**Product**
A hand-launched carbon-fibre plane drone in the shape of a folded paper dart. It is flown from a smartphone and carries a camera.

**Who it is for**
- School science classes and flying clubs that order from our catalogue. Pupils fly it outdoors after a few minutes' teaching, then study the film.
- Volume: 3,840 a year.

**Flight**
- 3 minutes per charge, from 3.7 V and at most 10 W.
- Steady speed up to 12 m/s, so that it stays over a sports field.
- Climbs at 5 degrees or more, and turns both ways.
- Propeller speed up to 30,000 rpm.
- Works 50 m from the phone, over Bluetooth 4.0 Low Energy.

**Size and mass**
- Fits, ready to fly, in a carton of 420 x 200 x 90 mm inside.
- At most 55 g ready to fly.

**Camera**
- 640 x 480 video, looking ahead, on a removable microSD card (15 x 11 x 1 mm).

**Charging**
- Full in 30 minutes from a micro-USB cable. Plug grips measure up to 10.6 x 8.5 mm.

**Use and abuse**
- Outdoor toy for dry weather and light wind.
- Survives flying nose-first into grass.
- Battery, card and propellers change without tools.

**Safety**
- Meets EN 62115 for electric toys.
- Motors stop when a propeller is blocked or the phone link is lost, and stay dead while charging.

**Cost**
- Works cost of at most 40 euros each, without tooling. Tooling should pay back within two years.
- Processes and suppliers are open.

---

**1. What the brief means in newtons**

I budget 47.6 g with leads and glue, a weight of 0.47 N. (The nominal 42.5 g counts the panels at the density of their plastic alone and leaves out leads and glue.) The dart has about 0.038 m² of wing. At 8.9 m/s it needs a lift coefficient of 0.47 / (0.5 x 1.225 x 8.9² x 0.038) = 0.25, which is modest for a slender delta.

The hard case is the crash. At 9.3 m/s the plane carries 0.5 x 0.0476 x 9.3² = 2.1 J. If grass stops it in 50 mm, the mean force is 41 N.

**2. Steer with the motors**

Elevons would need two servos. At about 2 g each they take 4 g of the 55 g, and they add linkages and cost. Two propellers 86.5 mm apart do the job without them: total thrust sets the climb, and a difference turns the plane. With one motor off, the other gives 0.11 N x 43 mm = 4.7 mN m of yaw. There is no gyro, so the pilot corrects gusts.

**3. Propellers in slots, ahead of the trailing edge**

A nose propeller meets the ground first. Pushers behind the trailing edge are simpler to mount, but the two drives weigh about 9.4 g together. Moving them 72 mm aft shifts the balance point by 9.4 x 72 / 47.6 = 14 mm. The estimated margin is also 14 mm: balance at x = 180 mm from the trailing edge, neutral point at 166. So each propeller turns in a slot at x = 68.5.

The shaft lies only 4.3 mm under the wing. The 51 mm disc cuts the skin over 50 mm, and the slot is 59 x 7 mm.

**4. Enough thrust from a 7 mm motor**

- Need: level flight at 9 m/s takes an estimated 0.13 N.
- Supply: two propellers give an estimated 0.22 N there. The climb is asin((0.22 - 0.13) / 0.47) = 11 degrees.
- Torque: at rest each propeller should give 0.18 N. The ideal power for that through a 51 mm disc is 1.1 W. The motor's 0.8 mN m at 25,000 rpm is 2.1 W, so the blades may be only half as good as ideal.
- Reducer and bearings: direct drive needs no gears. The motor's two sintered bushes carry the 1 mm shaft.

The thrust line passes 7 mm above the balance point and pushes the nose down. The last 15 mm of each wing is therefore set up by 3.5 degrees.

**5. One ply of carbon, folded like paper**

The three panels weigh about 18 g in one 0.22 mm ply. A second ply would bring the plane to 65 g, over the limit.

Epoxy cloth cured in a mould is the usual route. But 7,680 wings a year is 32 a working day, and a two-hour cure gives four per mould per shift, so eight moulds. Carbon twill in polycarbonate is die-cut flat and folded hot in one pressing, which serves the cost aim.

Thin sheet needs shape. Each wing gets a 4 mm root bend into a bonding flange, 17.5 degrees of dihedral, and a tip curled up by 5 mm. The flanges clamp a flat keel 40 mm deep, which is both fin and launching grip.

**6. Where the cell, radio and camera go**

- The nose is 9.6 mm wide and the cell 12 mm, so the cell lies behind it in the V of the wings. A camera 10 mm square won't fit the nose either. It hangs in a pod astride the keel.
- Carbon screens radio. The front of the control board lies in the nylon nose and reaches 14.5 mm ahead of the carbon, with its antenna at that end.
- The camera board stands in the pod's left cheek. The USB axis is 4.5 mm from the keel's face, so half of an 8.5 mm plug grip clears it by 0.3 mm.

**7. A path for the crash**

Inside the nose a web runs from the tip to the front edge of keel and flanges. That edge is 0.66 x 6.5 mm, so 41 N gives 9.6 MPa in bearing. The same stop throws the 4.2 g cell forward with 3.6 N, and a bulkhead in its holder takes this instead of the plug.

**8. Nylon mouldings**

Nose, cell holder, pod shells, motor housings and propellers are injection-moulded PA6. It is tough, lets radio through and suits snap catches. At 3,840 sets a year, printing would repeat its machine time on every piece, while moulds spread theirs. One housing serves both wings. Moulding asks for draft, thin walls (0.7 mm in pod and holder) and slots at least as wide as their steel. The nose's slots for the 0.22 mm wings are therefore about 1 mm wide and filled with epoxy.

**9. Power and stopping**

Full throttle draws 2.6 A, or 9.6 W at the nominal 3.7 V. A 150 mAh cell lasts 0.15 / 2.6 h = 3.5 minutes. The slide switch carries only 0.3 A, so it works a main transistor. The charging cable turns that transistor off too, which keeps the motors dead. A shunt shows the radio a blocked propeller.

The launching hand holds the keel ahead of two open propellers, which pass it with only (86.5 - 51) / 2 = 18 mm between keel and blade tip and can cut a pupil's fingers. So the control board carries an accelerometer, by which the radio keeps the motors dead until the plane has left the hand, and again from touchdown. Before any plane goes to a school, this lock must pass tests with throws, with soft landings in grass and with swings in which the hand doesn't let go.

**Bought parts**
- Coreless motors, 7 x 20 mm; cell with protection circuit; camera module with flex
- Sockets, plugs, switches, accelerometer, lights, grommets and memory card

**Leads**
- 30 AWG leads run in the groove between the two root bends.
- Three per side cross the wing and enter the housing through a grommet. The 4.2 x 1.25 mm drive plug passes through the 4.6 mm hole beforehand.
- Four drop through a 7 x 6 mm duct into the pod.

**Assembly**
1. Bond both wings to the keel on two jig pins.
2. Fit light and motor in each housing, pass its plug through the wing, glue the housing, add the grommet.
3. Fit the camera board and camera in the left shell; pass the pod's plug up through the duct; close both shells over the keel with glue.
4. Lay the leads in the groove and set the control board over them on its feet.
5. Slide on and glue the nose; press in the three plugs; glue on the cell holder.
6. Press on the propellers; insert card and cell; check the balance.

**Service**
- Cell, card and propellers are made to come off by hand. The pod is glued, so a failed camera board means a new pod.

**Check against the brief**
- Carton: met, 373 x 178 x 78 mm with a propeller blade upright, inside 420 x 200 x 90.
- Mass: met by calculation, 47.6 g of 55.
- 3.7 V and 10 W: 9.6 W at the nominal voltage. A fresh cell gives about 4.2 V, where the same 2.6 A would be 10.9 W. Above 3.7 V the radio therefore shortens the motors' pulses, so that each gets at most 3.7 V on average, and holds the two, whose current it reads at the shunt, to their nominal 2 x 1.2 A x 3.7 V = 8.9 W. At 4.2 V that is 2.1 A; with 0.2 A for radio and camera the plane draws 2.3 A, or 9.7 W. This limit is to be tested.
- 3 minutes: 3.5 by capacity; to be tested in flight.
- Speed and climb: estimated at 8.9 m/s level, 9.3 m/s climbing at 11 degrees; to be tested, with the turns.
- Light wind and a few minutes' teaching: not shown. Beginners must fly it in wind before release; if they can't hold it, the control board needs a gyro.
- Propeller speed: estimated at 25,000 to 29,000 rpm at 3.7 V. The full 4.2 V of a fresh cell could bring up to 29,000 x 4.2 / 3.7 = 32,900 rpm, which the limit of 3.7 V on each motor is there to prevent; to be tested, also with a fresh cell.
- Bluetooth: a 4.0 Low Energy module goes on the control board; the link and its 50 m reach are to be tested.
- Video: the module runs at 640 x 480 and the card fits. The recorder's voltage converter is still to be tested.
- Charging: in nominal sizes the thickest plug grip clears the keel by 0.3 mm; to be tried on built planes. At 0.5 A, 150 mAh takes 18 minutes plus the taper; to be tested.
- Nose-first crash: to be tested, also out of a dive, which can be faster than the 9.3 m/s reckoned with.
- Changes without tools: met for battery (3 N lifts its catch) and card (it stands 2.6 mm out of the pod). Propellers: to be tested, because only the crush ribs in the housing hold the motor against the pull. If they slip, the can must be glued in.
- EN 62115 and the motor stops: to be tested.
- Cost and tooling payback: not costed. No servos, gears, gyro or screws, pressed panels and a shared housing serve them, but parts, work and the tools for seven mouldings must be priced before release.

**Trade-offs and open risks**
- The balance margin is only about 6% of the mean chord, and it is an estimate. Each plane is checked for balance. The neutral point stays open until glides confirm it; if it lies further forward, the nose needs ballast, for which 7.4 g are left.
- On the ground the plane leans on one wing. That shaft is then only about 13 mm up, with a 25.5 mm blade, so pilots must land with the motors off. Still blades can strike the ground too: landings must show that they and the shafts survive, or the blades must be made more flexible.
- One motor stalled at full throttle makes 1.2 + 2.8 = 4.0 A. The cell's protection opens at 3.3 A within 0.01 s, probably before the radio reacts, and the plane must be switched off to reset it. This cuts the camera too, so the recorder has yet to prove that it saves the film.
- Each motor turns about 2 W into heat inside nylon. Its temperature after 3 minutes is to be tested.

design.py (build123d, millimetres) builds the pieces and their assembly, and ends with product, the parts list, where each made piece names the folder of its shop programs. Its other words: bodies: what moves as one, the first standing still; joins: how the copies of a body hold; joints: a tree, each at 0 in the pose drawn; holds_by: the pair that keeps a setting, or hand, or load; stops: copies that meet at the end of a range; cables: drawn only; order: each copy with the way it comes from, and how far; show: about six seconds of the product at work; yearly: how many are made in a year; spec: the ratings, loads, sizes and flows of such a product; turn: leaves its place by turning; drives: what moves each axis; balances: it walks, flies, swims or balances. Part 1 of 2:

FILE: design.py
"""In the aircraft's own frame x runs forward from the trailing edge, y to the left wing, z up from the keel's lowest corner.
It is placed in level flight, with its nose toward -y."""

import functools
import math

from build123d import *


# Airframe. Each panel is one ply of thermoformable carbon cloth, die-cut flat; the wings are then folded hot on a form, with their pitch trim
LAMINATE = "one ply of 3K carbon twill 2/2, 200 g/m2, 50% by volume in polycarbonate, fibres along and across x"  # 56 GPa, 750 MPa, 1.5 g/cm3
WING_T = KEEL_T = 0.22
TRIM_CHORD, TRIM_ANGLE, TRIM_R = 15, 3.5, 30  # the trailing edge is set up by 0.9
TRIM_US, TRIM_SLIT = (5, 83.5), 0.05  # a knife cut at each end frees it from the root bend and the tip's curl
DIHEDRAL, SWEEP, WING_APEX = 17.5, 72.2, 362.5
ROOT_R, ROOT_Z, FLANGE_Z = 4, 40.1, 32.4  # root bend, where it starts, and the flange's lower edge
CURL_U, CURL_R, CURL_ANGLE, CURL_LEG = 85, 12, 50, 0.8  # upturned tip; u runs outward along the wing
WINGLET_X, WINGLET_RAKE, TIP_CORNER_R = 77, 2, 9
FRAME_FRONT, FLANGE_RAKE = 341.5, 5
KEEL_CORNER_X, KEEL_RISE, KEEL_CORNER_R = 93, 7.7, 3
SLOT_X, SLOT_LENGTH, SLOT_WIDTH = 68.5, 59, 7
MOTOR_U, MOTOR_DROP, MOTOR_X = 44, 4.3, 74.5  # shaft: along the wing, under it, and the can's rear face
PEG_XS, PANEL_HOLE_D, PEG_SLOT = (10, 38.2), 3, 3.8  # from the can's rear face; the front peg stands in a slot
WIRE_HOLE_X, WIRE_HOLE_D = 25.5, 4.6  # the drive's plug passes through
GROMMET_D, GROMMET_BORE, GROMMET_LIP = 6, 3.2, 0.7
CAMERA_NOTCH = [(4, 0), (4, 19), (12, 19), (28, 11.3), (28, 0)]  # in the keel, in the pod's frame
DUCT_AT, DUCT_SIZE, DUCT_R = (246, 39.5), (7, 6), 1  # the pod's plug and leads pass through it into the groove
JIG_XS, JIG_Z = (197, 272), 35.5  # a hole and a slot through both flanges and the keel take the pins of the bonding jig; the pod covers them

# Mouldings. Their inside corners are drawn sharp
DRAFT, SEAT_DRAFT, WALL, RIB, GLUE_GAP, PLAY = 2, 0.6, 0.7, 0.7, 0.05, 0.15

# Nose. Rows: x, chine height, chine half width, half width, its height, top
NOSE_AT = (330, 0, 30)
NOSE_ROWS = [(-4, 0, 4.7, 4.8, 13, 20), (2, 0.8, 4.7, 4.8, 13, 20), (8, 1.7, 4.6, 4.8, 13, 20), (14, 2.7, 4.4, 4.8, 13, 19.6), (20, 3.5, 4.3, 4.8, 12.8, 18.8),
             (26, 4.3, 4, 4.7, 12.5, 18), (31, 4.9, 3.6, 4.5, 12.4, 17.2), (35, 5.4, 2.8, 4.1, 12.4, 16.5), (38, 6.1, 1.8, 3.6, 12.3, 15.8), (40.2, 7.7, 1, 3.2, 12.4, 15.1),
             (41.7, 9.7, 0.7, 2.9, 12.5, 14.6), (42.8, 11.2, 0.6, 2.5, 12.7, 14.1), (43.4, 12.2, 0.6, 1.8, 12.8, 13.5)]
NOSE_REAR = [(2.2, -6), (2.2, 0.8), (-3.3, 4.9), (1.8, 12.6), (1.8, 22)]
# Shoulders over the leading edges. Rows: x, half width, its height, bottom, top
SHOULDER_ROWS = [(1, 4.6, 14.4, 10.6, 17.6), (4.5, 6.4, 15, 10.2, 18.2), (9, 7.1, 15.3, 10, 18.4), (13.5, 7.3, 15.2, 10, 18.2), (18, 6.8, 14.8, 10, 17.4),
                 (22.5, 5.6, 14.2, 10.2, 16.4), (27, 3.9, 13.4, 10.8, 15.2)]
SKID_T, SKID_EDGE_R, SKID_CORNER_R, SKID_SLOT_R = 2.2, 0.3, 0.8, 0.2
SKID = [(2.4, 2), (-0.2, -2.5), (0.9, -3.3), (17, -0.2), (29, 2), (37, 3.9), (39.7, 5.3), (40.2, 6.5), (39, 8), (30, 6)]
SKID_SLOTS = [[(6.4, -0.9), (13.5, 0.3), (14.7, 1.8), (7.6, 0.7)], [(17.3, 1), (26.5, 2.4), (27.5, 3.5), (18.4, 2.3)]]
WINDOW, WINDOW_FLOOR = [(1.2, 3.3), (26.4, 4.9), (28.8, 5.8), (30.8, 9.7), (5, 10.6)], 3.6
VENTS = [[(3, 4.1), (12, 4.6), (13.6, 9.5), (5.6, 9.8)], [(13.4, 4.7), (26, 5.6), (27.9, 6.4), (29.2, 9), (15, 9.4)]]
# The room inside. Rows: x, floor, half width, eaves, roof, its half width
NOSE_ROOM = [(-6, 2.6, 2.9, 15.9, 18.7, 1.9), (12, 4, 2.75, 15.8, 18, 1.8), (20, 4.8, 2.7, 15.7, 17.4, 1.7), (26.2, 5.5, 2.65, 15, 16.3, 1.6), (36, 7.4, 2, 13.8, 15, 1.2), (41, 11, 1, 12.9, 13.6, 0.6)]
SLOT_OPENING, SLOT_LEAD_IN = 1, 0.5  # the slots for keel and wings are as wide as mould steel has to be, and are filled with epoxy
WEB_HALVES, WEB_TOPS = (0.65, 0.95), (11.2, 11.6)  # a web from the keel's front edge to the tip takes a crash

# Control board and cell, in the nose's frame
BOARD_T, CONTROL_Z = 0.8, 14.8
CONTROL_OUTLINE = [(-39.9, 3.7), (-33, 3.7), (-32, 3.1), (1, 3.1), (2, 3.3), (26, 2.95)]  # x, half width
CONTROL_FEET = {1: [(-38.7, -26.5), (-17.5, -12)], -1: [(-38.7, -19), (-10.5, -5)]}  # left and right: from, to; bare tabs that rest on the wings, with the leads between them
FOOT_FLANK = 0.6
LEAD_SOCKETS = {"left": (-5, 1, 3), "right": (-11.7, -1, 3), "pod": (-19, 1, 4)}  # x, the side on which the leads leave, ways
LEAD_PITCH, LEAD_SOCKET_YS, LEAD_SOCKET_HIGH, LEAD_SOCKET_WALL, LEAD_SOCKET_FLOOR = 1.2, (-2.5, 2), 1.55, 0.6, 0.3  # Molex Pico-EZmate 78171 and 78172, mated from above
POWER_X, POWER_SIZE, POWER_KNOB, POWER_TRAVEL = -27.8, (9, 3.6, 3.5), (1.5, 2), 2  # C&K JS202011JCQN; forward is on
ACCELEROMETER_X, ACCELEROMETER_SIZE = 4.5, (2, 2, 1)  # ST LIS2DH12, just inside the nose; the board ahead of it is left to the radio
SOCKET_X, SOCKET_SIZE, SOCKET_LEAD_IN = -40, (7.4, 7, 3.6), 0.35  # BT2.0, 9 A
SOCKET_LEGS, SOCKET_PITCH = 5.8, 2  # its two legs pass through the board, so far behind its mouth, and are clipped to 0.6 under it
PLUG_SIZE, PLUG_KEY = (6, 4.3, 2.5), 0.8  # its plug stands on the cell's end cap; two cut corners key it
CONTACT_SQUEEZE = 0.03  # how far the contacts press on plugs, card and flex, and the tongue on the cell
CELL_SIZE, CELL_R, CELL_CAP, CELL_X = (30, 12, 5.5), 1.5, 5, -40.3  # pouch 551230 behind a hard cap that holds its protection circuit
CELL_TAB, CELL_TAB_RISE = (18, 8, 0.15), 18  # a tape to pull it by
HOLDER_ROWS = [(-77, 7.3, 19.9, 22.4, 1), *((x, 7.3, 19.6, 21.9, 1) for x in (-70, -62, -54, -46, -38)), (-30, 7.2, 19.2, 21.7, 0.97), (-22, 7, 18.4, 21.3, 0.92), (-14, 6.8, 17.4, 20.9, 0.87),
               (-6, 6.3, 16, 20.4, 0.78), (NOSE_REAR[-1][0], 4.8, 13, 20, 0.6)]  # x, half width, its height, top, fullness; the tunnel flares at its mouth and takes a cell of 12.5 x 6.1
HOLDER_SILL, HOLDER_RAKE, BULKHEAD_T = 12, 15, 1.1
BAY_FRONT, BAY_Z, BAY_LEANS = -1.3, 18, (5, 25)  # open from above, for the switch and the plugs
CATCH_SIZE, CATCH_SLOT, CATCH_PAD = (14, 6, 1.3), 1, 7  # the tongue, the slot on each side, and the pad that stiffens its root; 3 N lifts it
CATCH_BARB, CATCH_PLAY, CATCH_LEAD_IN, CATCH_GRIP = 1, 0.8, 30, 2

# Camera pod. Side rows: x, half width. Belly rows: x, height, half width, rise of the bevel over BEVEL_RUN
POD_AT = (230, 0, 12)
POD_SIDE = [(-46, 2.8), (-31, 5.6), (-16, 7.7), (-1, 8.7), (14, 8.4), (28, 7.2), (41, 5.4), (53, 2.6)]
POD_TOP, POD_WAIST, POD_TUCK, BEVEL_RUN, BELLY_DRAFT = 29, 14, 0.68, 9, 5
POD_CHIN = [(6.7, 0, 7.1, 13), (17.7, 5.5, 6.7, 17), (27.7, 10.5, 6, 24), (36.7, 15, 4.8, 28), (45.7, 19.5, 3.3, 32), (52.7, 23, 2, 35)]
POD_TAIL_ANGLE, POD_HEEL, POD_BLEND_R = 28, (-2, 1.8, 7.1, 13), 2
POD_TAIL = [(-15, 6.4), (-30, 4.4), (-45.5, 1.7)]  # x, half width of the sloping rear face
POD_TIPS = [((51.3, 0, 22), (1, 0.8, 0.8)), ((-44, 0, 26), (-1, 0.6, 0.2))]  # end facets: a point and the normal
RECESS_XS, RECESS_HALVES = (12.3, 26.8), (6.2, 5.4)
LENS_AT, LENS_DOWN = (13.6, 0, 7.6), 10
LENS_D, LENS_LENGTH, PUPIL_D, CAMERA_SIDE, CAMERA_DEPTH = 8, 3, 1.8, 10, 3.5
RECESS_ROOF = [(27.4, 10.7), (9.8, 14.3)]

# Inside the pod, in its frame
CAMERA_BOARD_Y = 3.4  # leaves room beside the keel for the thickest micro-USB plug, 10.6 x 8.5
CAMERA_BOARD_FRONT = [(3.5, 2.2), (3.5, 6), (6.6, 21.4), (14.2, 20.1), (13.5, 16.2), (16, 16.2), (18, 14.2), (32, 14.2), (32, 27.8), (-24, 27.8)]
CAMERA_BOARD_EDGE = (1, 33, 1.1)  # along the rear face: from, to, and how far inside the skin
POD_PINS, POD_PIN_D, POD_PIN_LENGTH, POST_D, SOCKET_FLOOR, PIN_HOLE_D = [(29, 17.5), (-26.3, 20.5)], 1.8, 4, 3.4, 5.1, 4.3
CAMERA_BOARD_HOLES = [(*POD_PINS[0], POD_PIN_D + 0.1), (*POD_PINS[1], POD_PIN_D + 0.7)]  # the rear one leaves the nylon room to swell
BOARD_REST, BOARD_REST_D = (1.6, 5), 1.4
USB_ALONG, CARD_ALONG = 9.3, 21  # from the heel, along the rear face
USB_SIZE, USB_MOUTH, USB_OPENING = (7.5, 5, 2.5), (6.9, 3.6, 1.85), (8.6, 3.6)  # micro-USB B
USB_FLANGE, USB_OVERHANG = (8, 0.6, 3), 0.7  # its flared mouth reaches under the seating plane, so the board is cut back there
CARD_SIZE, CARD_SOCKET_SIZE, CARD_PROUD, CARD_OPENING = (11, 15, 0.75), (12, 11.4, 1.4), 4, (12.2, 1.8)  # microSD; it stands 2.6 out of the pod, for a nail behind its ridge
CARD_RIDGE, CARD_SETBACK = (1.5, 0.25), 0.65  # the socket's pads need so much board before its mouth
FLEX_SOCKET_SIZE, FLEX_SIZE, FLEX_MOUTH = (17.5, 4.5, 2), (12.5, 3, 0.3), 10.1  # 24 ways at 0.5; its mouth lies so far behind the lens's face
FLEX_NECK, FLEX_T, FLEX_R, FLEX_ISLAND, FLEX_FOLD_UP, FLEX_STIFFENER = 6, 0.15, 0.5, 8, 5.2, 4.8  # the camera's straight tail, its bends, and where its fold starts above the lens
SWITCH_AT, SWITCH_SIZE, SWITCH_STEM = (22.6, 17.5), (5.1, 5.1, 1.2), (2, 5)  # XKB TS-1187A; its flat body stays clear of the shell
SIGNAL_AT, SIGNAL_D = (17, 19), 2.4  # a window over the lights for charging and recording
CAMERA_PADS_Z, CAMERA_PAD_PITCH = 22.4, 1.4  # under the duct

# Motor housing, from the can's rear face; depths are from the wing. Snout rows: x, half width, shoulder half width, its depth, belly half width, its depth
BARREL_R, BARREL_START = 4.6, 2
BORE_DS, CRUSH_R, CRUSH_WIDTH, CRUSH_LEAD_IN = (7.35, 7.1), 3.4, 0.7, 2  # at mouth and shoulder; three crush ribs grip the 7 mm can
COWL_FACET, COWL_LIP = [(20.5, 1.4, 9.2), (35, 1.4, 4.5), (20.5, 4.6, 5.4)], [(36, 4.4), (16, 0)]  # x, y, depth; x, depth
SNOUT_ROWS = [(13, 4.3, 4, 4.4, 1, 8), (21, 4.3, 3.9, 4.4, 1, 7.8), (33, 4.2, 2.8, 2.8, 1.6, 4.2), (39, 3.4, 2.3, 1.9, 1.5, 2.9), (42, 1.7, 1.4, 0.6, 0.9, 1)]
RIDGE_ROWS = [(5, 8.6), (13, 9.6), (21, 9.6), (35.5, 4.9), (38.5, 2.6)]  # x, depth
RIDGE_HALF = 1.5
POCKET_ROWS = [(19.5, 3.2, 2.6, 5.2, 0.6, 7.2), (24, 3.4, 2.6, 4.5, 0.6, 6.9), (32, 3.3, 2, 2.4, 0.6, 3.4), (35.8, 2.6, 1.7, 2.2, 0.6, 2.4)]
LAMP_X, LAMP_SEAT, LAMP_BASE, LAMP_DOME = 33.5, 3.4, (2.6, 1.6), (1.6, 2.4)  # subminiature LED
PEG_D, PEG_HEIGHT = 2.8, 0.8

# Coreless motor 7 x 20
CAN_D, CAN_WALL, CAN_LENGTH, MOTOR_LENGTH, CAN_FACE = 7, 0.3, 18.5, 20, 0.5
SHAFT_D, SHAFT_OUT, CORE_D, CORE_LENGTH, BUSH_D, BUSH_LENGTH, BUSH_PLAY = 1, 6, 2.4, 14, 1.8, 1.5, 0.04
MAGNET_D, CUP_DS, CUP_SPAN, CUP_HUB, COMMUTATOR_D, COMMUTATOR_END = 4.8, (5.1, 6.1), (1.5, 15.2), 0.9, 1.6, 18
CAP_SPIGOT, CAP_ROOM_D, BRUSH_SIZE, LEAD_SPACING = 2.5, 4.6, (0.8, 0.15), 1.6

# Propeller. Blade rows: radius, chord, thickness
PROP_PITCH, PROP_CAMBER, BLADE_EDGE, BLADE_ANGLE = 30, 0.04, 0.4, 48
BLADE_ROWS = [(1, 2.2, 1.1), (4.5, 3, 1), (9, 4.6, 0.85), (14, 5.6, 0.75), (19, 5.6, 0.7), (22.5, 4.8, 0.65), (24.7, 3.3, 0.6), (25.5, 1.8, 0.6)]
BLADE_STEEPEST = 42
HUB_D, HUB_FRONT, HUB_REAR = 3.8, 5, 2.5
HUB_FLATS, HUB_CORNER_R, HUB_MOUTH_D = 0.9, 0.2, 1.6  # a square bore: the 1 mm shaft crushes its flats and seats on its floor

WIRE_D, WIRE_PITCH = 0.5, 0.55  # 30 AWG


def sin(degrees):
    return math.sin(math.radians(degrees))


def cos(degrees):
    return math.cos(math.radians(degrees))


def tan(degrees):
    return math.tan(math.radians(degrees))


FLANGE_Y = KEEL_T / 2 + WING_T
ROOT_Y = FLANGE_Y + ROOT_R
WING_Z = ROOT_Z + ROOT_R / cos(DIHEDRAL) - ROOT_Y * tan(DIHEDRAL)
TIP_U = CURL_U + (CURL_R + WING_T) * sin(CURL_ANGLE) + CURL_LEG * cos(CURL_ANGLE)
SEAT_Z = WING_Z + WING_T / cos(DIHEDRAL) - NOSE_AT[2]  # where the wings' top faces would meet, in the nose's frame
CELL_Z = SEAT_Z + (CELL_SIZE[1] / 2 - CELL_R) * tan(DIHEDRAL) + CELL_R / cos(DIHEDRAL) + CELL_SIZE[2] / 2 - CELL_R  # the cell lies in their V
CELL_TOP, CELL_BACK = CELL_Z + CELL_SIZE[2] / 2, CELL_X - CELL_CAP - CELL_SIZE[0]
BOARD_TOP = CONTROL_Z + BOARD_T
FOOT_Y = (CONTROL_Z - SEAT_Z) / tan(DIHEDRAL)  # where the control board's underside meets the wings
TAIL_WAY = Vector(-cos(POD_TAIL_ANGLE), 0, sin(POD_TAIL_ANGLE))
TAIL_IN = Vector(sin(POD_TAIL_ANGLE), 0, cos(POD_TAIL_ANGLE))
LENS = Plane(LENS_AT, (0, 1, 0), (cos(LENS_DOWN), 0, -sin(LENS_DOWN)))


def wing_plane(side):
    """The underside of the left (1) or right (-1) wing; z points up."""
    return Plane((0, 0, WING_Z), (1, 0, 0), (0, -side * sin(DIHEDRAL), cos(DIHEDRAL)))


def tail_plane(along, y, inside=0):
    """A place on the pod's rear face: y points into the pod, z to the left."""
    return Plane(Vector(POD_HEEL[0], y, POD_HEEL[1]) + TAIL_WAY * along + TAIL_IN * inside, TAIL_WAY, (0, 1, 0))


def keel_edge(x):
    return (x - KEEL_CORNER_X) * tan(KEEL_RISE)


def across(x, half):
    """A closed outline across x, from the (y, z) corners of its left half."""
    return Wire.make_polygon([(x, y, z) for y, z in half] + [(x, -y, z) for y, z in half[::-1] if y])


def curved(x, runs):
    """A closed outline across x, from the lines and Bezier curves of its left half."""
    return Wire([Edge.make_bezier(*[(x, y, z) for y, z in run]) for run in runs] + [Edge.make_bezier(*[(x, -y, z) for y, z in run[::-1]]) for run in runs[::-1]])


def drafted(points, y0, y1, grow):
    """A prism on a convex outline in x and z, from y0 to y1, whose sides move out by grow on the way."""
    start = Wire.make_polygon([(x, y0, z) for x, z in points])
    end = start.offset_2d(grow, Kind.INTERSECTION).translate((0, y1 - y0, 0))
    return Solid.make_loft([start, end], ruled=True)


def post(x, z, d, y0, y1):
    """A round pin or boss along y, d across at y0, which grows toward y1 by its draft."""
    return Solid.make_cone(d / 2, d / 2 + abs(y1 - y0) * tan(DRAFT / 2), abs(y1 - y0), Plane((x, y0, z), z_dir=(0, y1 - y0, 0)))


# ---------------------------------------------------------------- airframe

def wing_line(depth):
    """(y, z) along the left wing's section, depth above its underside: flange, root bend, tip curl and leg."""
    root = [(ROOT_Y - (ROOT_R + depth) * cos(a), ROOT_Z + (ROOT_R + depth) * sin(a)) for a in (0, 45, 90 - DIHEDRAL)]
    centre, r = wing_plane(1).from_local_coords((0, CURL_U, CURL_R + WING_T)), CURL_R + WING_T - depth
    curl = [(centre.Y + r * sin(DIHEDRAL + a), centre.Z - r * cos(DIHEDRAL + a)) for a in (0, CURL_ANGLE / 2, CURL_ANGLE)]
    leg = (curl[2][0] + CURL_LEG * cos(DIHEDRAL + CURL_ANGLE), curl[2][1] + CURL_LEG * sin(DIHEDRAL + CURL_ANGLE))
    return [(root[0][0], FLANGE_Z), *root, *curl, leg]


def leading_edge(x):
    return (WING_APEX - x) / tan(SWEEP)


def trim_line(depth):
    """(x, height) along the set trailing edge, depth above its underside: the bend's start, middle and end, and the edge."""
    r, leg = TRIM_R + WING_T - depth, TRIM_CHORD - math.radians(TRIM_ANGLE) * (TRIM_R + WING_T / 2)
    bend = [(TRIM_CHORD - r * sin(a), TRIM_R + WING_T - r * cos(a)) for a in (0, TRIM_ANGLE / 2, TRIM_ANGLE)]
    return [*bend, (bend[2][0] - leg * cos(TRIM_ANGLE), bend[2][1] + leg * sin(TRIM_ANGLE))]


def along_span(u):
    """A section plane through the left wing at u; its normal points inboard."""
    return Plane(wing_plane(1).from_local_coords((0, u, 0)), (1, 0, 0), -wing_plane(1).y_dir)


@functools.cache
def wing_openings():
    """The propeller's slot and the holes for the drive, in x and u."""
    with BuildSketch() as openings:
        with Locations((SLOT_X, MOTOR_U)):
            SlotOverall(SLOT_LENGTH, SLOT_WIDTH, rotation=90)
        for x, size in ((PEG_XS[0], PANEL_HOLE_D), (WIRE_HOLE_X, WIRE_HOLE_D)):
            with Locations((MOTOR_X + x, MOTOR_U)):
                Circle(size / 2)
        with Locations((MOTOR_X + PEG_XS[1], MOTOR_U)):
            SlotOverall(PEG_SLOT, PANEL_HOLE_D)
    return openings.sketch


@functools.cache
def flange_openings():
    """The duct, the jig holes and room for the pod's rear pin, in x and z."""
    with BuildSketch() as openings:
        with Locations(DUCT_AT):
            RectangleRounded(*DUCT_SIZE, DUCT_R)
        with Locations((JIG_XS[0], JIG_Z)):
            Circle(PANEL_HOLE_D / 2)
        with Locations((JIG_XS[1], JIG_Z)):
            SlotOverall(PEG_SLOT, PANEL_HOLE_D)
        with Locations(Vector(POD_AT[::2]) + POD_PINS[1]):
            Circle(PIN_HOLE_D / 2)
    return openings.sketch


@functools.cache
def make_left_wing():
    openings, duct = wing_openings(), flange_openings()
    under, over = wing_line(0), wing_line(WING_T)
    with BuildPart() as wing:
        with BuildSketch(Plane.YZ):
            with BuildLine():
                for p in (under, over):
                    Line(p[0], p[1])
                    ThreePointArc(*p[1:4])
                    Line(p[3], p[4])
                    ThreePointArc(*p[4:7])
                    Line(p[6], p[7])
                Line(under[0], over[0])
                Line(under[7], over[7])
            make_face()
        extrude(amount=FRAME_FRONT)
        with BuildSketch(wing_plane(1)) as plan:
            Polygon((0, -9), (FRAME_FRONT, -9), (FRAME_FRONT, leading_edge(FRAME_FRONT)), (WINGLET_X, leading_edge(WINGLET_X)),
                    (WINGLET_X - WINGLET_RAKE, TIP_U + 0.1), (0, TIP_U + 0.1), align=None)
            fillet(plan.vertices().group_by(Axis.X)[0].sort_by(Axis.Y)[-1], TIP_CORNER_R)
            add(openings, mode=Mode.SUBTRACT)
            with Locations((0, TRIM_US[0] - TRIM_SLIT)):
                Rectangle(TRIM_CHORD + 1, TRIM_US[1] - TRIM_US[0] + 2 * TRIM_SLIT, align=Align.MIN, mode=Mode.SUBTRACT)
        extrude(amount=15, both=True, mode=Mode.INTERSECT)
        with BuildSketch(along_span(TRIM_US[1])):
            with BuildLine():
                under, over = trim_line(0), trim_line(WING_T)
                for p in (under, over):
                    ThreePointArc(*p[:3])
                    Line(p[2], p[3])
                Line(under[3], over[3])
                Polyline(under[0], (TRIM_CHORD + 1, 0), (TRIM_CHORD + 1, WING_T), over[0])
            make_face()
        extrude(amount=TRIM_US[1] - TRIM_US[0])
        with BuildSketch(Plane.XZ):  # the flange's ends follow the keel
            Polygon((0, ROOT_Z), (0, FLANGE_Z), (FLANGE_RAKE, FLANGE_Z), align=None)
            Polygon((KEEL_CORNER_X, 0), (FRAME_FRONT, 0), (FRAME_FRONT, keel_edge(FRAME_FRONT)), align=None)
            add(duct)
        extrude(amount=2, both=True, mode=Mode.SUBTRACT)
    return wing.part


def make_right_wing():
    with BuildPart() as wing:
        add(mirror(make_left_wing(), Plane.XZ, mode=Mode.PRIVATE))
    return wing.part


@functools.cache
def keel_sketch():
    with BuildSketch() as keel:
        Polygon((0, ROOT_Z), (FLANGE_RAKE, FLANGE_Z), (KEEL_CORNER_X, 0), (FRAME_FRONT, keel_edge(FRAME_FRONT)), (FRAME_FRONT, ROOT_Z), align=None)
        fillet(keel.vertices().sort_by(Axis.Y)[0], KEEL_CORNER_R)
        with Locations(POD_AT[::2]):
            Polygon(*CAMERA_NOTCH[::-1], align=None, mode=Mode.SUBTRACT)
    return keel.sketch


def keel_flat():
    with BuildSketch() as flat:
        add(keel_sketch())
        add(flange_openings(), mode=Mode.SUBTRACT)
        with Locations(Vector(POD_AT[::2]) + POD_PINS[0]):
            Circle(PIN_HOLE_D / 2, mode=Mode.SUBTRACT)
    return flat.sketch


def make_keel():
    with BuildPart() as keel:
        with BuildSketch(Plane.XZ):
            add(keel_flat())
        extrude(amount=KEEL_T / 2, both=True)
    return keel.part


def make_grommet():
    """Keeps the leads off the wing's cut edge; the wing's underside is at z = 0."""
    with BuildPart() as grommet:
        with BuildSketch(Plane.XZ) as section:
            with Locations((GROMMET_BORE / 2, -GROMMET_LIP)):
                Rectangle((GROMMET_D - GROMMET_BORE) / 2, WING_T + 2 * GROMMET_LIP, align=Align.MIN)
            fillet(section.vertices(), 0.3)
            with Locations((WIRE_HOLE_D / 2, 0)):
                Rectangle(GROMMET_D, WING_T, align=Align.MIN, mode=Mode.SUBTRACT)
        revolve(axis=Axis.Z)
    return grommet.part


# ---------------------------------------------------------------- nose and cell holder

def crown(half, low, top, fullness):
    """The rounded top of a section, from its side up to the parting line."""
    return [(half, low), (half, low + fullness * (top - low)), (fullness * half, top - fullness * half * tan(DRAFT)), (0, top)]


@functools.cache
def nose_skin():
    """The nose's outside, with its shoulders, skid and sunk side panels."""
    with BuildPart() as skid:
        with BuildSketch(Plane.XZ) as side_view:
            Polygon(*SKID, align=None)
            fillet(side_view.vertices(), SKID_CORNER_R)
        extrude(amount=SKID_T / 2, both=True)
        fillet(skid.faces().filter_by(Plane.XZ).edges(), SKID_EDGE_R)
        with BuildSketch(Plane.XZ) as slots:
            for slot in SKID_SLOTS:
                Polygon(*slot, align=None)
            fillet(slots.vertices(), SKID_SLOT_R)
        extrude(amount=SKID_T, both=True, mode=Mode.SUBTRACT)
    with BuildPart() as skin:
        add(Solid.make_loft([curved(x, [[(0, low - chine * tan(DRAFT)), (chine, low)], [(chine, low), (half, 0.3 * low + 0.7 * mid), (half, mid)], crown(half, mid, top, 0.6)])
                             for x, low, chine, half, mid, top in NOSE_ROWS]))
        add(Solid.make_loft([curved(x, [[(0, low - 0.5), (3.4, low)], [(3.4, low), (half - 0.5, low + 0.55 * (mid - low)), (half, mid - 0.8), (half, mid)], crown(half, mid, top, 0.6)])
                             for x, half, mid, low, top in SHOULDER_ROWS]))
        with BuildSketch(Plane.XZ):
            Polygon((-9, NOSE_REAR[-1][1]), (-9, NOSE_REAR[0][1]), *NOSE_REAR, align=None)
        extrude(amount=10, both=True, mode=Mode.SUBTRACT)
        add(skid.part)
        for side in (1, -1):
            add(drafted(WINDOW, side * WINDOW_FLOOR, side * 8, 0.25), mode=Mode.SUBTRACT)
    return skin.part


@functools.cache
def nose_room():
    """What the long slide leaves free: the chamber on both sides of the web, the board's grooves and the slots for keel and wings, with their lead-ins."""
    x0, _, z0 = NOSE_AT
    rear, mouth, tip, (end, end_half) = NOSE_ROOM[0][0], NOSE_REAR[-1][0], FRAME_FRONT - x0, CONTROL_OUTLINE[-1]
    wing = lambda y: WING_Z - z0 + y * tan(DIHEDRAL)
    with BuildPart() as room:
        add(Solid.make_loft([across(x, [(half, floor), (half, eaves), (ridge, roof)]) for x, floor, half, eaves, roof, ridge in NOSE_ROOM], ruled=True))
        add(Solid.make_loft([across(x, [(half, 0), (half, top)]) for x, half, top in zip((tip, NOSE_ROOM[-1][0] + 1), WEB_HALVES, WEB_TOPS)], ruled=True), mode=Mode.SUBTRACT)
        add(Solid.make_loft([across(x, [(half, CONTROL_Z - play), (half, CONTROL_Z + BOARD_T + play + PLAY)]) for x, half, play in ((rear, 3.65, 0.3), (end, end_half + PLAY, 0))], ruled=True))
        add(Solid.make_loft([across(x, [(FLANGE_Y + play, keel_edge(x0 + x) - z0), (FLANGE_Y + play, 6)])
                             for x, play in ((rear, 2 * PLAY + SLOT_LEAD_IN + 0.1), (0, 2 * PLAY + SLOT_LEAD_IN), (mouth, 2 * PLAY), (tip, PLAY))], ruled=True))
        add(Solid.make_loft([across(x, [(2, wing(2) - 0.5 - play - lead), (3.4, wing(3.4) - play - lead), (9, wing(9) - play - lead), (9, wing(9) + SLOT_OPENING + play), (2, wing(2) + SLOT_OPENING + play)])
                             for x, play, lead in ((rear, 0.18, SLOT_LEAD_IN), (mouth, 0.1, SLOT_LEAD_IN), (mouth + 3 * SLOT_LEAD_IN, 0.085, 0), (tip, 0.01, 0))], ruled=True))
    return room.part


def nose_vents(side):
    return [drafted(vent, side * 1.4, side * 4.2, 0.1) for vent in VENTS]


def make_nose():
    with BuildPart() as nose:
        add(nose_skin())
        add(nose_room(), mode=Mode.SUBTRACT)
        add(nose_vents(1) + nose_vents(-1), mode=Mode.SUBTRACT)
    return nose.part


def holder_body(inset):
    """The hood's outside, or with an inset its inside, which runs past both ends."""
    sections, sill = [], HOLDER_SILL - inset
    for k, (x, half, mid, top, fullness) in enumerate(HOLDER_ROWS):
        x, half = x + inset * ((k == len(HOLDER_ROWS) - 1) - (k == 0)), half - inset
        foot = (half + (mid - sill) * tan(DRAFT), sill)
        sections.append(curved(x, [[(0, sill), foot], [foot, (half, mid)], crown(half, mid, top - inset, fullness)]))
    with BuildPart() as body:
        add(Solid.make_loft(sections))
        for row, way, lean in ((HOLDER_ROWS[0], -1, HOLDER_RAKE), (HOLDER_ROWS[-1], 1, SEAT_DRAFT)):
            split(bisect_by=Plane((row[0] + way * (inset - 0.03), 0, CONTROL_Z - 0.5), z_dir=(way, 0, tan(lean))), keep=Keep.BOTTOM)
    return body.part


def holder_room():
    """The inside, less a bulkhead. In a crash the cell's cap bears on it; its notch straddles the socket and sets the holder in line with it."""
    top, sill, half, lintel = HOLDER_ROWS[0][3], HOLDER_SILL - 1, SOCKET_SIZE[0] / 2 + PLAY, BOARD_TOP + SOCKET_SIZE[2] + PLAY
    with BuildPart() as bulkhead:
        with BuildSketch(Plane.XZ):
            Polygon((CELL_X - 0.02, top), (CELL_X + 0.11, sill), (CELL_X + BULKHEAD_T - 0.1, sill), (CELL_X + BULKHEAD_T, BAY_Z), (CELL_X + BULKHEAD_T, top), align=None)
        extrude(amount=10, both=True)
        add(Solid.make_loft([across(x, [(half + (lintel - sill) * tan(DRAFT), sill), (half, lintel)]) for x in (CELL_X - 1, CELL_X + 3)]), mode=Mode.SUBTRACT)
    with BuildPart() as room:
        add(holder_body(WALL))
        add(bulkhead.part, mode=Mode.SUBTRACT)
    return room.part


def plug_bay():
    rear, high = CELL_X + BULKHEAD_T, 6
    with BuildPart() as bay:
        with BuildSketch(Plane.XZ):
            Polygon((rear, BAY_Z), (BAY_FRONT - 1, BAY_Z), (BAY_FRONT - 1 + high * tan(BAY_LEANS[1]), BAY_Z + high), (rear - high * tan(BAY_LEANS[0]), BAY_Z + high), align=None)
        extrude(amount=10, both=True)
    return bay.part


def catch_rows():
    """(x, underside, top) along the tongue: its root, the heel that bears on the cell, the barb, the lead-in and the end that a nail lifts."""
    (length, _, thick), back, roof, on = CATCH_SIZE, CELL_BACK - CATCH_PLAY, HOLDER_ROWS[1][3] - WALL, CELL_TOP - CONTACT_SQUEEZE
    barb, end = on - CATCH_BARB, roof + 0.5
    ramp = back - 1 - (end - barb) / tan(CATCH_LEAD_IN)
    return [(back + length, roof - 0.05, roof - 0.05 + thick), (back + 3, on, on + thick), (back, on, on + thick), (back - 0.08, barb, on + thick), (back - 1, barb, on + thick),
            (ramp, end, end + thick), (ramp - CATCH_GRIP, end, end + thick)]


def catch_well():
    """The tongue's room in the roof, with a slot on each side."""
    half, top = CATCH_SIZE[1] / 2 + CATCH_SLOT, HOLDER_ROWS[0][3] + 2
    return Solid.make_loft([across(x, [(half + (under - CELL_TOP) * tan(2 * DRAFT), under), (half + (top - CELL_TOP) * tan(2 * DRAFT), top)]) for x, under, _ in catch_rows()], ruled=True)


def make_cell_holder():
    # It butts on the nose: a bridge, an open bay for switch and plugs, and a tunnel that covers the whole cell, which slides in from behind
    rows, roof, half = catch_rows(), HOLDER_ROWS[1][3], lambda z: CATCH_SIZE[1] / 2 - (z - CELL_TOP) * tan(DRAFT)
    (root, under, top), tongue = rows[0], lambda rows: Solid.make_loft([across(x, [(half(low), low), (half(high), high)]) for x, low, high in rows], ruled=True)
    with BuildPart() as holder:
        add(holder_body(0))
        add([holder_room(), plug_bay(), catch_well()], mode=Mode.SUBTRACT)
        add(tongue([(root + CATCH_PAD, under + 0.2, roof - 0.2), (root + CATCH_PAD / 2, under + 0.1, top), *rows]))
        with BuildSketch(Plane.YZ):  # the rims lie on the wings
            Polygon((0, SEAT_Z), (-9, SEAT_Z + 9 * tan(DIHEDRAL)), (-9, 5), (9, 5), (9, SEAT_Z + 9 * tan(DIHEDRAL)), align=None)
        extrude(amount=-HOLDER_ROWS[0][0] + 5, both=True, mode=Mode.SUBTRACT)
    return holder.part


# ---------------------------------------------------------------- camera pod

def chin(x):
    """Height of the pod's sloping front face."""
    (x0, z0, *_), (x1, z1, *_) = POD_CHIN[:2]
    return z0 + (x - x0) * (z1 - z0) / (x1 - x0)


@functools.cache
def pod_body(inset):
    """The pod's left half, inset inside its skin, reaching a little past the middle."""
    past, top = -1 - inset, POD_TOP - inset

    def side(x, half):
        half, tuck = half - inset, POD_TUCK * half - 0.8 * inset
        corners = [(x, tuck, top - tuck * tan(DRAFT)), (x, past, top - past * tan(DRAFT)), (x, past, -2), (x, half, -2)]
        flank = Edge.make_bezier(corners[3], (x, half, POD_WAIST), (x, half + 0.02 * half, top - 7), corners[0])
        return Wire([flank, *(Edge.make_line(a, b) for a, b in zip(corners, corners[1:]))])

    def belly(x, z, half, rise):
        z, half = z + 1.15 * inset, half - 0.65 * inset
        corners = [(past - 1, z + (past - 1) * tan(BELLY_DRAFT)), (half, z + half * tan(BELLY_DRAFT)), (half + BEVEL_RUN, z + rise), (half + BEVEL_RUN, 70), (past - 1, 70)]
        return Wire.make_polygon([(x, y, h) for y, h in corners])

    tail = [(x, POD_HEEL[1] + (POD_HEEL[0] - x) * tan(POD_TAIL_ANGLE), half, POD_HEEL[3]) for x, half in POD_TAIL]
    with BuildPart() as body:
        for rows in (POD_CHIN, [POD_HEEL, POD_CHIN[0]], [POD_HEEL, *tail]):
            add(Solid.make_loft([belly(*row) for row in rows]))
        fillet(body.edges().filter_by(lambda e: abs(e.center().X - POD_CHIN[0][0]) < 0.01 and e.center().Z < POD_WAIST), POD_BLEND_R - inset)
        add(Solid.make_loft([side(*row) for row in POD_SIDE]), mode=Mode.INTERSECT)
        for point, normal in POD_TIPS:
            split(bisect_by=Plane(point, z_dir=normal).offset(-inset), keep=Keep.BOTTOM)
    return body.part


def rib(a, b, y0=0):
    """A rib from a to b in x and z, standing on the shell's side."""
    a, b = Vector(a), Vector(b)
    out = (b - a).normalized().rotate(Axis.Z, 90) * (RIB - 0.1) / 2
    return drafted([tuple(p)[:2] for p in (a - out, b - out, b + out, a + out)], y0, 10, 0.1)


def lens_point(up, ahead):
    return tuple(LENS.from_local_coords((0, up, ahead)))[::2]


def recess_mouth():
    """The opening in the front face through which the lens looks."""
    (x0, x1), (h0, h1) = RECESS_XS, RECESS_HALVES
    face = Plane((x0, 0, chin(x0)), (1, 0, chin(1) - chin(0)), (chin(0) - chin(1), 0, 1))
    length = math.hypot(x1 - x0, chin(x1) - chin(x0))
    with BuildPart() as mouth:
        with BuildSketch(face.offset(-1)) as sketch:
            Polygon((-0.3, -2), (length + 0.3, -2), (length, h1), (0, h0), align=None)
            fillet(sketch.vertices().filter_by(lambda v: v.Y > 0), 0.6)
        extrude(amount=2.4)
    return mouth.part


@functools.cache
def pod_shell(side):
    """The left (1) or right (-1) shell before its openings are cut, both lying to the left."""
    cradle, back = -LENS_LENGTH - 1.3, -LENS_LENGTH - CAMERA_DEPTH - FLEX_T - RIB / 2 - GLUE_GAP
    with BuildPart() as inside:
        add([rib(*RECESS_ROOF, -1), rib(lens_point(-9, cradle), lens_point(6.2, cradle), -1), rib(lens_point(-9, back), lens_point(-1.5, back), -1)])
        with Locations(LENS.offset(-LENS_LENGTH - CAMERA_DEPTH - FLEX_T)):
            Box(CAMERA_SIDE + 2 * PLAY, CAMERA_SIDE + 2 * PLAY, CAMERA_DEPTH + FLEX_T, align=(Align.CENTER, Align.CENTER, Align.MIN), mode=Mode.SUBTRACT)
        if side > 0:  # the camera board lies on a post and on a cross of ribs round each of its pins
            add(post(*BOARD_REST, BOARD_REST_D, CAMERA_BOARD_Y, 10))
            add([rib((x - a, z - b), (x + a, z + b), CAMERA_BOARD_Y) for x, z in POD_PINS for a, b in ((POST_D / 2, 0), (0, POST_D / 2))])
        add(pod_body(WALL / 2), mode=Mode.INTERSECT)
    with BuildPart() as shell:
        add(pod_body(0))
        add(pod_body(WALL), mode=Mode.SUBTRACT)
        add(inside.part)
        split(bisect_by=Plane.XZ, keep=Keep.BOTTOM)
        with BuildSketch(Plane.XZ):  # the rim steps over the keel and the wing's flange
            with Locations((-POD_AT[0], -POD_AT[2])):
                add(keel_sketch())
        extrude(amount=KEEL_T / 2, both=True, mode=Mode.SUBTRACT)
        with Locations((0, 0, FLANGE_Z - POD_AT[2] - 3 * PLAY)):
            Box(120, 2 * (FLANGE_Y + PLAY), 20, align=(Align.CENTER, Align.CENTER, Align.MIN), mode=Mode.SUBTRACT)
        for x, z in POD_PINS:
            if side > 0:  # pins through the board
                tip = CAMERA_BOARD_Y - POD_PIN_LENGTH
                add(post(x, z, POD_PIN_D - 0.15, tip, 10) & (pod_body(WALL / 2) + post(x, z, POST_D, tip, 0)))
            else:  # their sockets reach through the keel and back the board up against a finger on the button
                mouth = BOARD_T + 0.1 - CAMERA_BOARD_Y
                add(post(x, z, POST_D, mouth, 10) & (pod_body(WALL / 2) + post(x, z, POST_D + 1, mouth, 0)))
                add([post(x, z, POD_PIN_D - 0.1, SOCKET_FLOOR, mouth), Solid.make_cone(POD_PIN_D / 2 + 0.3, POD_PIN_D / 2, 0.3, Plane((x, mouth, z), z_dir=(0, 1, 0)))], mode=Mode.SUBTRACT)
    return shell.part


def pod_ports(bottom=0):
    """The openings for the charging plug and the card in the left shell's rear face; a slide draws them downward. The plug's is centred on its socket's flared mouth."""
    ports = []
    for along, (wide, high), y, inside in ((USB_ALONG, USB_OPENING, USB_SIZE[2] / 2, USB_INSIDE), (CARD_ALONG, CARD_OPENING, CARD_SOCKET_SIZE[2] / 2, WALL / 2)):
        centre = tail_plane(along, CAMERA_BOARD_Y + y, inside).origin
        with BuildPart() as port:
            with BuildSketch(Plane.XY.offset(bottom)):
                with Locations((centre.X, centre.Y)):
                    RectangleRounded(wide * cos(POD_TAIL_ANGLE) + WALL * sin(POD_TAIL_ANGLE), high, 0.4)
            extrude(amount=POD_TOP - bottom)
            split(bisect_by=Plane(tail_plane(0, 0, 1.8).origin, z_dir=TAIL_IN), keep=Keep.BOTTOM)
        ports.append(port.part)
    return ports


def side_holes():
    """For the record button, and over the two lights."""
    return [post(*SWITCH_AT, SWITCH_STEM[0] + 0.8, CAMERA_BOARD_Y + 1, 10), post(*SIGNAL_AT, SIGNAL_D, CAMERA_BOARD_Y + 1, 10)]


def make_left_pod_shell():
    with BuildPart() as shell:
        add(pod_shell(1))
        add([recess_mouth(), *pod_ports(), *side_holes()], mode=Mode.SUBTRACT)
    return shell.part


def make_right_pod_shell():
    with BuildPart() as shell:
        add(pod_shell(-1))
        add(recess_mouth(), mode=Mode.SUBTRACT)
        mirror(about=Plane.XZ, mode=Mode.REPLACE)
    return shell.part


# ---------------------------------------------------------------- drives

def facets(rows):
    return Solid.make_loft([across(x, [(belly, MOTOR_DROP - low), (shoulder, MOTOR_DROP - mid), (half, MOTOR_DROP)]) for x, half, shoulder, mid, belly, low in rows], ruled=True)


@functools.cache
def housing_skin():
    foot = BARREL_R / cos(DRAFT) + MOTOR_DROP * tan(DRAFT)
    with BuildPart() as skin:
        with BuildSketch(Plane.YZ.offset(BARREL_START)):
            with BuildLine():
                ends = [(s * BARREL_R * cos(DRAFT), -BARREL_R * sin(DRAFT)) for s in (1, -1)]
                Polyline(ends[0], (foot, MOTOR_DROP), (-foot, MOTOR_DROP), ends[1])
                ThreePointArc(ends[1], (0, -BARREL_R), ends[0])
            make_face()
        extrude(amount=COWL_LIP[0][0])
        for side in (1, -1):  # the cowl's two facets
            a, b, c = (Vector(x, side * y, MOTOR_DROP - depth) for x, y, depth in COWL_FACET)
            split(bisect_by=Plane(a, z_dir=(b - a).cross(c - a) * side), keep=Keep.TOP)
        (x0, deep), (x1, _) = COWL_LIP
        split(bisect_by=Plane((x1, 0, MOTOR_DROP), z_dir=(deep, 0, x0 - x1)), keep=Keep.BOTTOM)
        (x0, deep), (x1, shallow) = RIDGE_ROWS[2:4]
        split(bisect_by=Plane((x0, 0, MOTOR_DROP - deep + 0.3), z_dir=(deep - shallow, 0, x0 - x1)), keep=Keep.BOTTOM)
        add(facets(SNOUT_ROWS))
        add(Solid.make_loft([across(x, [(RIDGE_HALF, MOTOR_DROP - depth), (RIDGE_HALF + 0.1, MOTOR_DROP - depth + 2)]) for x, depth in RIDGE_ROWS], ruled=True))
        for side in (1, -1):  # draft on the base and the rear face
            split(bisect_by=Plane((0, 0, MOTOR_DROP - 0.005), z_dir=(0, side * tan(SEAT_DRAFT), 1)), keep=Keep.BOTTOM)
            split(bisect_by=Plane((BARREL_START + 0.01, 0, 0), z_dir=(-1, side * tan(DRAFT), 0)), keep=Keep.BOTTOM)
        for x in PEG_XS:
            with Locations((x, 0, MOTOR_DROP - 0.1)):
                Cone(PEG_D / 2, PEG_D / 2 - 0.1, PEG_HEIGHT, align=(Align.CENTER, Align.CENTER, Align.MIN))
    return skin.part


def housing_bore(reach=1):
    """Seat for the can: a drafted bore with three crush ribs, which start with a ramp."""
    mouth, shoulder = BORE_DS[0] / 2, BORE_DS[1] / 2
    with BuildPart() as bore:
        with BuildSketch():
            Polygon((BARREL_START - reach, 0), (MOTOR_LENGTH, 0), (MOTOR_LENGTH, shoulder), (BARREL_START, mouth), (BARREL_START - reach, mouth), align=None)
        revolve(axis=Axis.X)
        rows = [(BARREL_START + 0.5, mouth, CRUSH_WIDTH - 0.2), (BARREL_START + 0.5 + CRUSH_LEAD_IN, CRUSH_R, CRUSH_WIDTH - 0.2), (MOTOR_LENGTH, CRUSH_R, CRUSH_WIDTH)]
        crush = Solid.make_loft([across(x, [(wide / 2 + 0.2, -BARREL_R), (wide / 2, -r)]) for x, r, wide in rows], ruled=True)
        add([crush.rotate(Axis.X, angle) for angle in (0, 120, 240)], mode=Mode.SUBTRACT)
    return bore.part


def housing_pocket(above=0.5):
    """Room for the leads, and the light's seat and window."""
    with BuildPart() as pocket:
        add(facets(POCKET_ROWS))
        extrude(pocket.faces().filter_by(Plane.XY).group_by(Axis.Z)[-1], amount=above)
        with Locations((LAMP_X, 0, MOTOR_DROP)):
            Cone(LAMP_BASE[0] / 2 + 0.1, LAMP_BASE[0] / 2 + 0.2, LAMP_SEAT, align=(Align.CENTER, Align.CENTER, Align.MAX))
            Cone(LAMP_DOME[0] / 2 + 0.07, LAMP_DOME[0] / 2 + 0.17, 6, align=(Align.CENTER, Align.CENTER, Align.MAX))
    return pocket.part


def make_motor_housing():
    with BuildPart() as housing:
        add(housing_skin())
        add([housing_bore(), housing_pocket()], mode=Mode.SUBTRACT)
    return housing.part


def turned(*corners):
    """A round part about x, from (x, diameter) corners."""
    with BuildPart() as part:
        with BuildSketch():
            Polygon(*[(x, d / 2) for x, d in corners], align=None)
        revolve(axis=Axis.X)
    return part.part


def make_motor_can():
    inner = CAN_D - 2 * CAN_WALL
    return turned((0, BUSH_D), (CORE_LENGTH, BUSH_D), (CORE_LENGTH, CORE_D), (CAN_FACE, CORE_D), (CAN_FACE, inner), (CAN_LENGTH, inner), (CAN_LENGTH, CAN_D), (CAN_WALL, CAN_D), (0, inner))


def make_motor_magnet():
    return turned((2 * CAN_FACE, CORE_D), (CORE_LENGTH, CORE_D), (CORE_LENGTH, MAGNET_D), (2 * CAN_FACE, MAGNET_D))


def make_motor_bush():
    return turned((0, SHAFT_D + BUSH_PLAY), (BUSH_LENGTH, SHAFT_D + BUSH_PLAY), (BUSH_LENGTH, BUSH_D), (0, BUSH_D))


def make_motor_rotor():
    """Cup winding, hub and commutator."""
    (start, end), (inner, outer) = CUP_SPAN, CUP_DS
    return turned((start, inner), (end - CUP_HUB, inner), (end - CUP_HUB, SHAFT_D), (COMMUTATOR_END, SHAFT_D), (COMMUTATOR_END, COMMUTATOR_D), (end, COMMUTATOR_D), (end, outer), (start, outer))


def make_motor_shaft():
    return turned((-SHAFT_OUT, 0), (CAN_LENGTH - 0.1, 0), (CAN_LENGTH - 0.1, SHAFT_D), (0.2 - SHAFT_OUT, SHAFT_D), (-SHAFT_OUT, SHAFT_D - 0.3))


def make_motor_cap():
    """End cap with its two brushes."""
    start, inner = CAN_LENGTH - CAP_SPIGOT, CAN_D - 2 * CAN_WALL
    with BuildPart() as cap:
        add(turned((start, CAP_ROOM_D), (CAN_LENGTH, CAP_ROOM_D), (CAN_LENGTH, 0), (MOTOR_LENGTH, 0), (MOTOR_LENGTH, CAN_D - 0.3), (CAN_LENGTH, CAN_D - 0.2), (CAN_LENGTH, inner), (start, inner)))
        for side in (1, -1):
            with Locations((start + 1, side * (COMMUTATOR_D + BRUSH_SIZE[1]) / 2, side)):
                Box(*BRUSH_SIZE, CAP_ROOM_D / 2 + 0.4)
    return cap.part


def blade_line(radius, chord, hand):
    """Trailing edge, crest and leading edge of the camber line, as (y, z), for the blade along +x; z points forward."""
    angle = min(math.degrees(math.atan(PROP_PITCH / (2 * math.pi * radius))), BLADE_STEEPEST)
    y, z = hand * chord / 2 * cos(angle), chord / 2 * sin(angle)
    return [(-y, -z), (0, PROP_CAMBER * chord / cos(angle)), (y, z)], angle

def propeller(hand):
    """hand 1 turns about +z, -1 the other way."""
    sections = []
    for radius, chord, thick in BLADE_ROWS:
        line, angle = blade_line(radius, chord, hand)
        rises = (BLADE_EDGE / 2, thick / 2 / cos(angle), BLADE_EDGE / 2)
        front, back = ([(radius, y, z + way * rise) for (y, z), rise in zip(line, rises)] for way in (1, -1))
        sections.append(Wire([Edge.make_spline(front, parameters=[0, 1, 2]), Edge.make_line(front[2], back[2]), Edge.make_spline(back[::-1], parameters=[0, 1, 2]), Edge.make_line(back[0], front[0])]))
    with BuildPart() as prop:
        with BuildSketch(Plane.XZ):
            Polygon((0, -HUB_REAR), (HUB_D / 4, -HUB_REAR), (HUB_D / 2 - 0.05, 1 - HUB_REAR), (HUB_D / 2, 0), (HUB_D / 2 - 0.4, HUB_FRONT), (0, HUB_FRONT), align=None)
        revolve(axis=Axis.Z)
        with PolarLocations(0, 2):
            add(Solid.make_loft(sections))
        with BuildSketch():
            RectangleRounded(HUB_FLATS, HUB_FLATS, HUB_CORNER_R)
        extrude(amount=HUB_FRONT, mode=Mode.SUBTRACT)
        with Locations((0, 0, HUB_FRONT)):
            Cone(HUB_FLATS / 2 - 0.05, HUB_MOUTH_D / 2, 0.6, align=(Align.CENTER, Align.CENTER, Align.MAX), mode=Mode.SUBTRACT)
    return prop.part


def make_left_propeller():
    return propeller(1)


def make_right_propeller():
    return propeller(-1)


def make_light():
    """Shines along -z from its seat."""
    with BuildPart() as light:
        Cylinder(LAMP_BASE[0] / 2, LAMP_BASE[1], align=(Align.CENTER, Align.CENTER, Align.MIN))
        Cylinder(LAMP_DOME[0] / 2, LAMP_DOME[1], align=(Align.CENTER, Align.CENTER, Align.MAX))
        fillet(light.edges().sort_by(Axis.Z)[0], 0.7)
    return light.part


# ---------------------------------------------------------------- boards and what stands on them

def bare_board(corners, holes=()):
    with BuildPart() as board:
        with BuildSketch():
            Polygon(*corners, align=None)
            for x, y, d in holes:
                with Locations((x, y)):
                    Circle(d / 2, mode=Mode.SUBTRACT)
        extrude(amount=BOARD_T, dir=(0, 0, 1))
    return board.part


CONTROL_CORNERS = [(x, -y) for x, y in CONTROL_OUTLINE] + CONTROL_OUTLINE[::-1]
USB_INSIDE, CARD_INSIDE = CAMERA_BOARD_EDGE[2], CAMERA_BOARD_EDGE[2] + CARD_SETBACK - CARD_PROUD  # the USB socket's mouth and the card's end
USB_RELIEF = [(USB_ALONG + way * (USB_OPENING[0] / 2 + out), USB_INSIDE + deep) for way, out, deep in ((1, 1, 0), (1, 0, USB_OVERHANG), (-1, 0, USB_OVERHANG), (-1, 1, 0))]
CAMERA_CORNERS = CAMERA_BOARD_FRONT + [tuple(tail_plane(along, 0, inside).origin)[::2] for along, inside in (CAMERA_BOARD_EDGE[1:], *USB_RELIEF, CAMERA_BOARD_EDGE[::2])]
CAMERA_PADS = [(DUCT_AT[0] - POD_AT[0] + (1.5 - k) * CAMERA_PAD_PITCH, CAMERA_PADS_Z) for k in range(4)]
FLEX_UP = FLEX_FOLD_UP + FLEX_NECK / 2  # the tail's middle above the lens, after its fold


def control_edge(side):
    """The corners of the control board's left (1) or right (-1) edge from the tail forward, with its feet."""
    (tail, wide), _, _, (neck, narrow), *front = CONTROL_OUTLINE
    corners = [(tail, wide)]
    for start, end in CONTROL_FEET[side]:
        corners += [(start, corners[-1][1]), (start + FOOT_FLANK, FOOT_Y), (end - FOOT_FLANK, FOOT_Y), (end, narrow)]
    return [(x, side * y) for x, y in (*corners, (neck, narrow), *front)]


def control_rim():
    return control_edge(-1) + control_edge(1)[::-1]


def make_control_board():
    return bare_board(control_rim())


def make_camera_board():
    return bare_board(CAMERA_CORNERS, CAMERA_BOARD_HOLES)


def socket(size, mouth, height):
    """A socket standing on z = 0 with its mouth at y = 0, open toward -y."""
    with BuildPart() as part:
        Box(*size, align=(Align.CENTER, Align.MIN, Align.MIN))
        with Locations((0, 0, height)):
            Box(*mouth, align=(Align.CENTER, Align.MIN, Align.CENTER), mode=Mode.SUBTRACT)
    return part.part


def gripping(size):
    return size[0], size[1], size[2] - CONTACT_SQUEEZE


def plug_section(grow=0, squeeze=0):
    """Across the cell's plug, about its axis."""
    with BuildSketch() as section:
        Rectangle(PLUG_SIZE[0] + 2 * grow, PLUG_SIZE[2] + 2 * grow - squeeze)
        chamfer(section.vertices().group_by(Axis.Y)[-1], PLUG_KEY + 0.6 * grow)
    return section.sketch


def make_cell_socket():
    """Its mouth is at x = 0, open toward -x."""
    mouth, bore, flare = Plane.YZ.shift_origin((0, 0, SOCKET_SIZE[2] / 2)), plug_section(0, CONTACT_SQUEEZE), plug_section(SOCKET_LEAD_IN)
    with BuildPart() as part:
        Box(SOCKET_SIZE[1], SOCKET_SIZE[0], SOCKET_SIZE[2], align=(Align.MIN, Align.CENTER, Align.MIN))
        extrude(mouth * bore, amount=PLUG_SIZE[1], mode=Mode.SUBTRACT)
        loft([mouth * flare, mouth.offset(2 * SOCKET_LEAD_IN) * bore], mode=Mode.SUBTRACT)
    return part.part


def make_cell_plug():
    """It stands on the cell's end cap, at x = 0."""
    face, shank, tip = Plane.YZ.shift_origin((0, 0, BOARD_TOP + SOCKET_SIZE[2] / 2 - CELL_Z)), plug_section(), plug_section(-SOCKET_LEAD_IN)
    with BuildPart() as plug:
        loft([face * shank, face.offset(PLUG_SIZE[1] - 2 * SOCKET_LEAD_IN) * shank, face.offset(PLUG_SIZE[1]) * tip], ruled=True)
    return plug.part


def make_cell():
    """The end cap and the pouch in one sleeve, with a pull tab."""
    length = CELL_CAP + CELL_SIZE[0]
    with BuildPart() as cell:
        with BuildSketch(Plane.YZ):
            RectangleRounded(*CELL_SIZE[1:], CELL_R)
        extrude(amount=-length)
        fillet(cell.faces().filter_by(Plane.YZ).edges(), 0.3)
        with Locations(Location((0.3 - length, 0, 0), (0, CELL_TAB_RISE, 0))):
            Box(*CELL_TAB, align=(Align.MAX, Align.CENTER, Align.CENTER))
    return cell.part


def lead_plug(ways, squeeze=0):
    """Its leads leave toward -y, over the socket's sill; the cut corners at its other end key it."""
    (front, back), wide = LEAD_SOCKET_YS, (ways + 0.5) * LEAD_PITCH - squeeze
    with BuildPart() as plug:
        with BuildSketch(Plane.XY.offset(LEAD_SOCKET_FLOOR)) as plan:
            with Locations((0, front)):
                Rectangle(wide, back - front - LEAD_SOCKET_WALL, align=(Align.CENTER, Align.MIN))
            chamfer(plan.vertices().group_by(Axis.Y)[-1], 0.4)
        extrude(amount=LEAD_SOCKET_HIGH - LEAD_SOCKET_FLOOR)
        with Locations((0, front, 0)):
            Box(wide, LEAD_SOCKET_WALL + squeeze, 2 * LEAD_SOCKET_FLOOR, align=(Align.CENTER, Align.MIN, Align.MIN), mode=Mode.SUBTRACT)
    return plug.part


def lead_socket(ways):
    front, back = LEAD_SOCKET_YS
    with BuildPart() as part:
        with Locations((0, front, 0)):
            Box((ways + 0.5) * LEAD_PITCH + 2 * LEAD_SOCKET_WALL, back - front, LEAD_SOCKET_HIGH, align=(Align.CENTER, Align.MIN, Align.MIN))
        add(lead_plug(ways, CONTACT_SQUEEZE), mode=Mode.SUBTRACT)
    return part.part


def make_drive_plug():
    return lead_plug(LEAD_SOCKETS["left"][2])


def make_drive_socket():
    return lead_socket(LEAD_SOCKETS["left"][2])


def make_pod_plug():
    return lead_plug(LEAD_SOCKETS["pod"][2])


def make_pod_socket():
    return lead_socket(LEAD_SOCKETS["pod"][2])


def make_power_switch():
    with BuildPart() as switch:
        Box(*POWER_SIZE, align=(Align.CENTER, Align.CENTER, Align.MIN))
        with Locations((0, 0, POWER_SIZE[2])):
            Box(POWER_KNOB[0] + POWER_TRAVEL, POWER_KNOB[0] + 0.1, 1, align=(Align.CENTER, Align.CENTER, Align.MAX), mode=Mode.SUBTRACT)
    return switch.part


def make_power_knob():
    with BuildPart() as knob:
        with Locations((0, 0, POWER_SIZE[2] - 1)):
            Box(POWER_KNOB[0], POWER_KNOB[0], POWER_KNOB[1] + 1, align=(Align.CENTER, Align.CENTER, Align.MIN))
    return knob.part


def make_accelerometer():
    with BuildPart() as chip:
        Box(*ACCELEROMETER_SIZE, align=(Align.CENTER, Align.CENTER, Align.MIN))
    return chip.part


def make_usb_socket():
    with BuildPart() as part:
        add(socket(USB_SIZE, USB_MOUTH, USB_SIZE[2] / 2))
        with Locations((0, 0, (USB_SIZE[2] - USB_FLANGE[2]) / 2)):
            add(socket(USB_FLANGE, USB_MOUTH, USB_FLANGE[2] / 2))
        with Locations((0, 1, USB_SIZE[2] - 0.9)):  # the tongue
            Box(5, 3, 0.6, align=(Align.CENTER, Align.MIN, Align.CENTER))
    return part.part
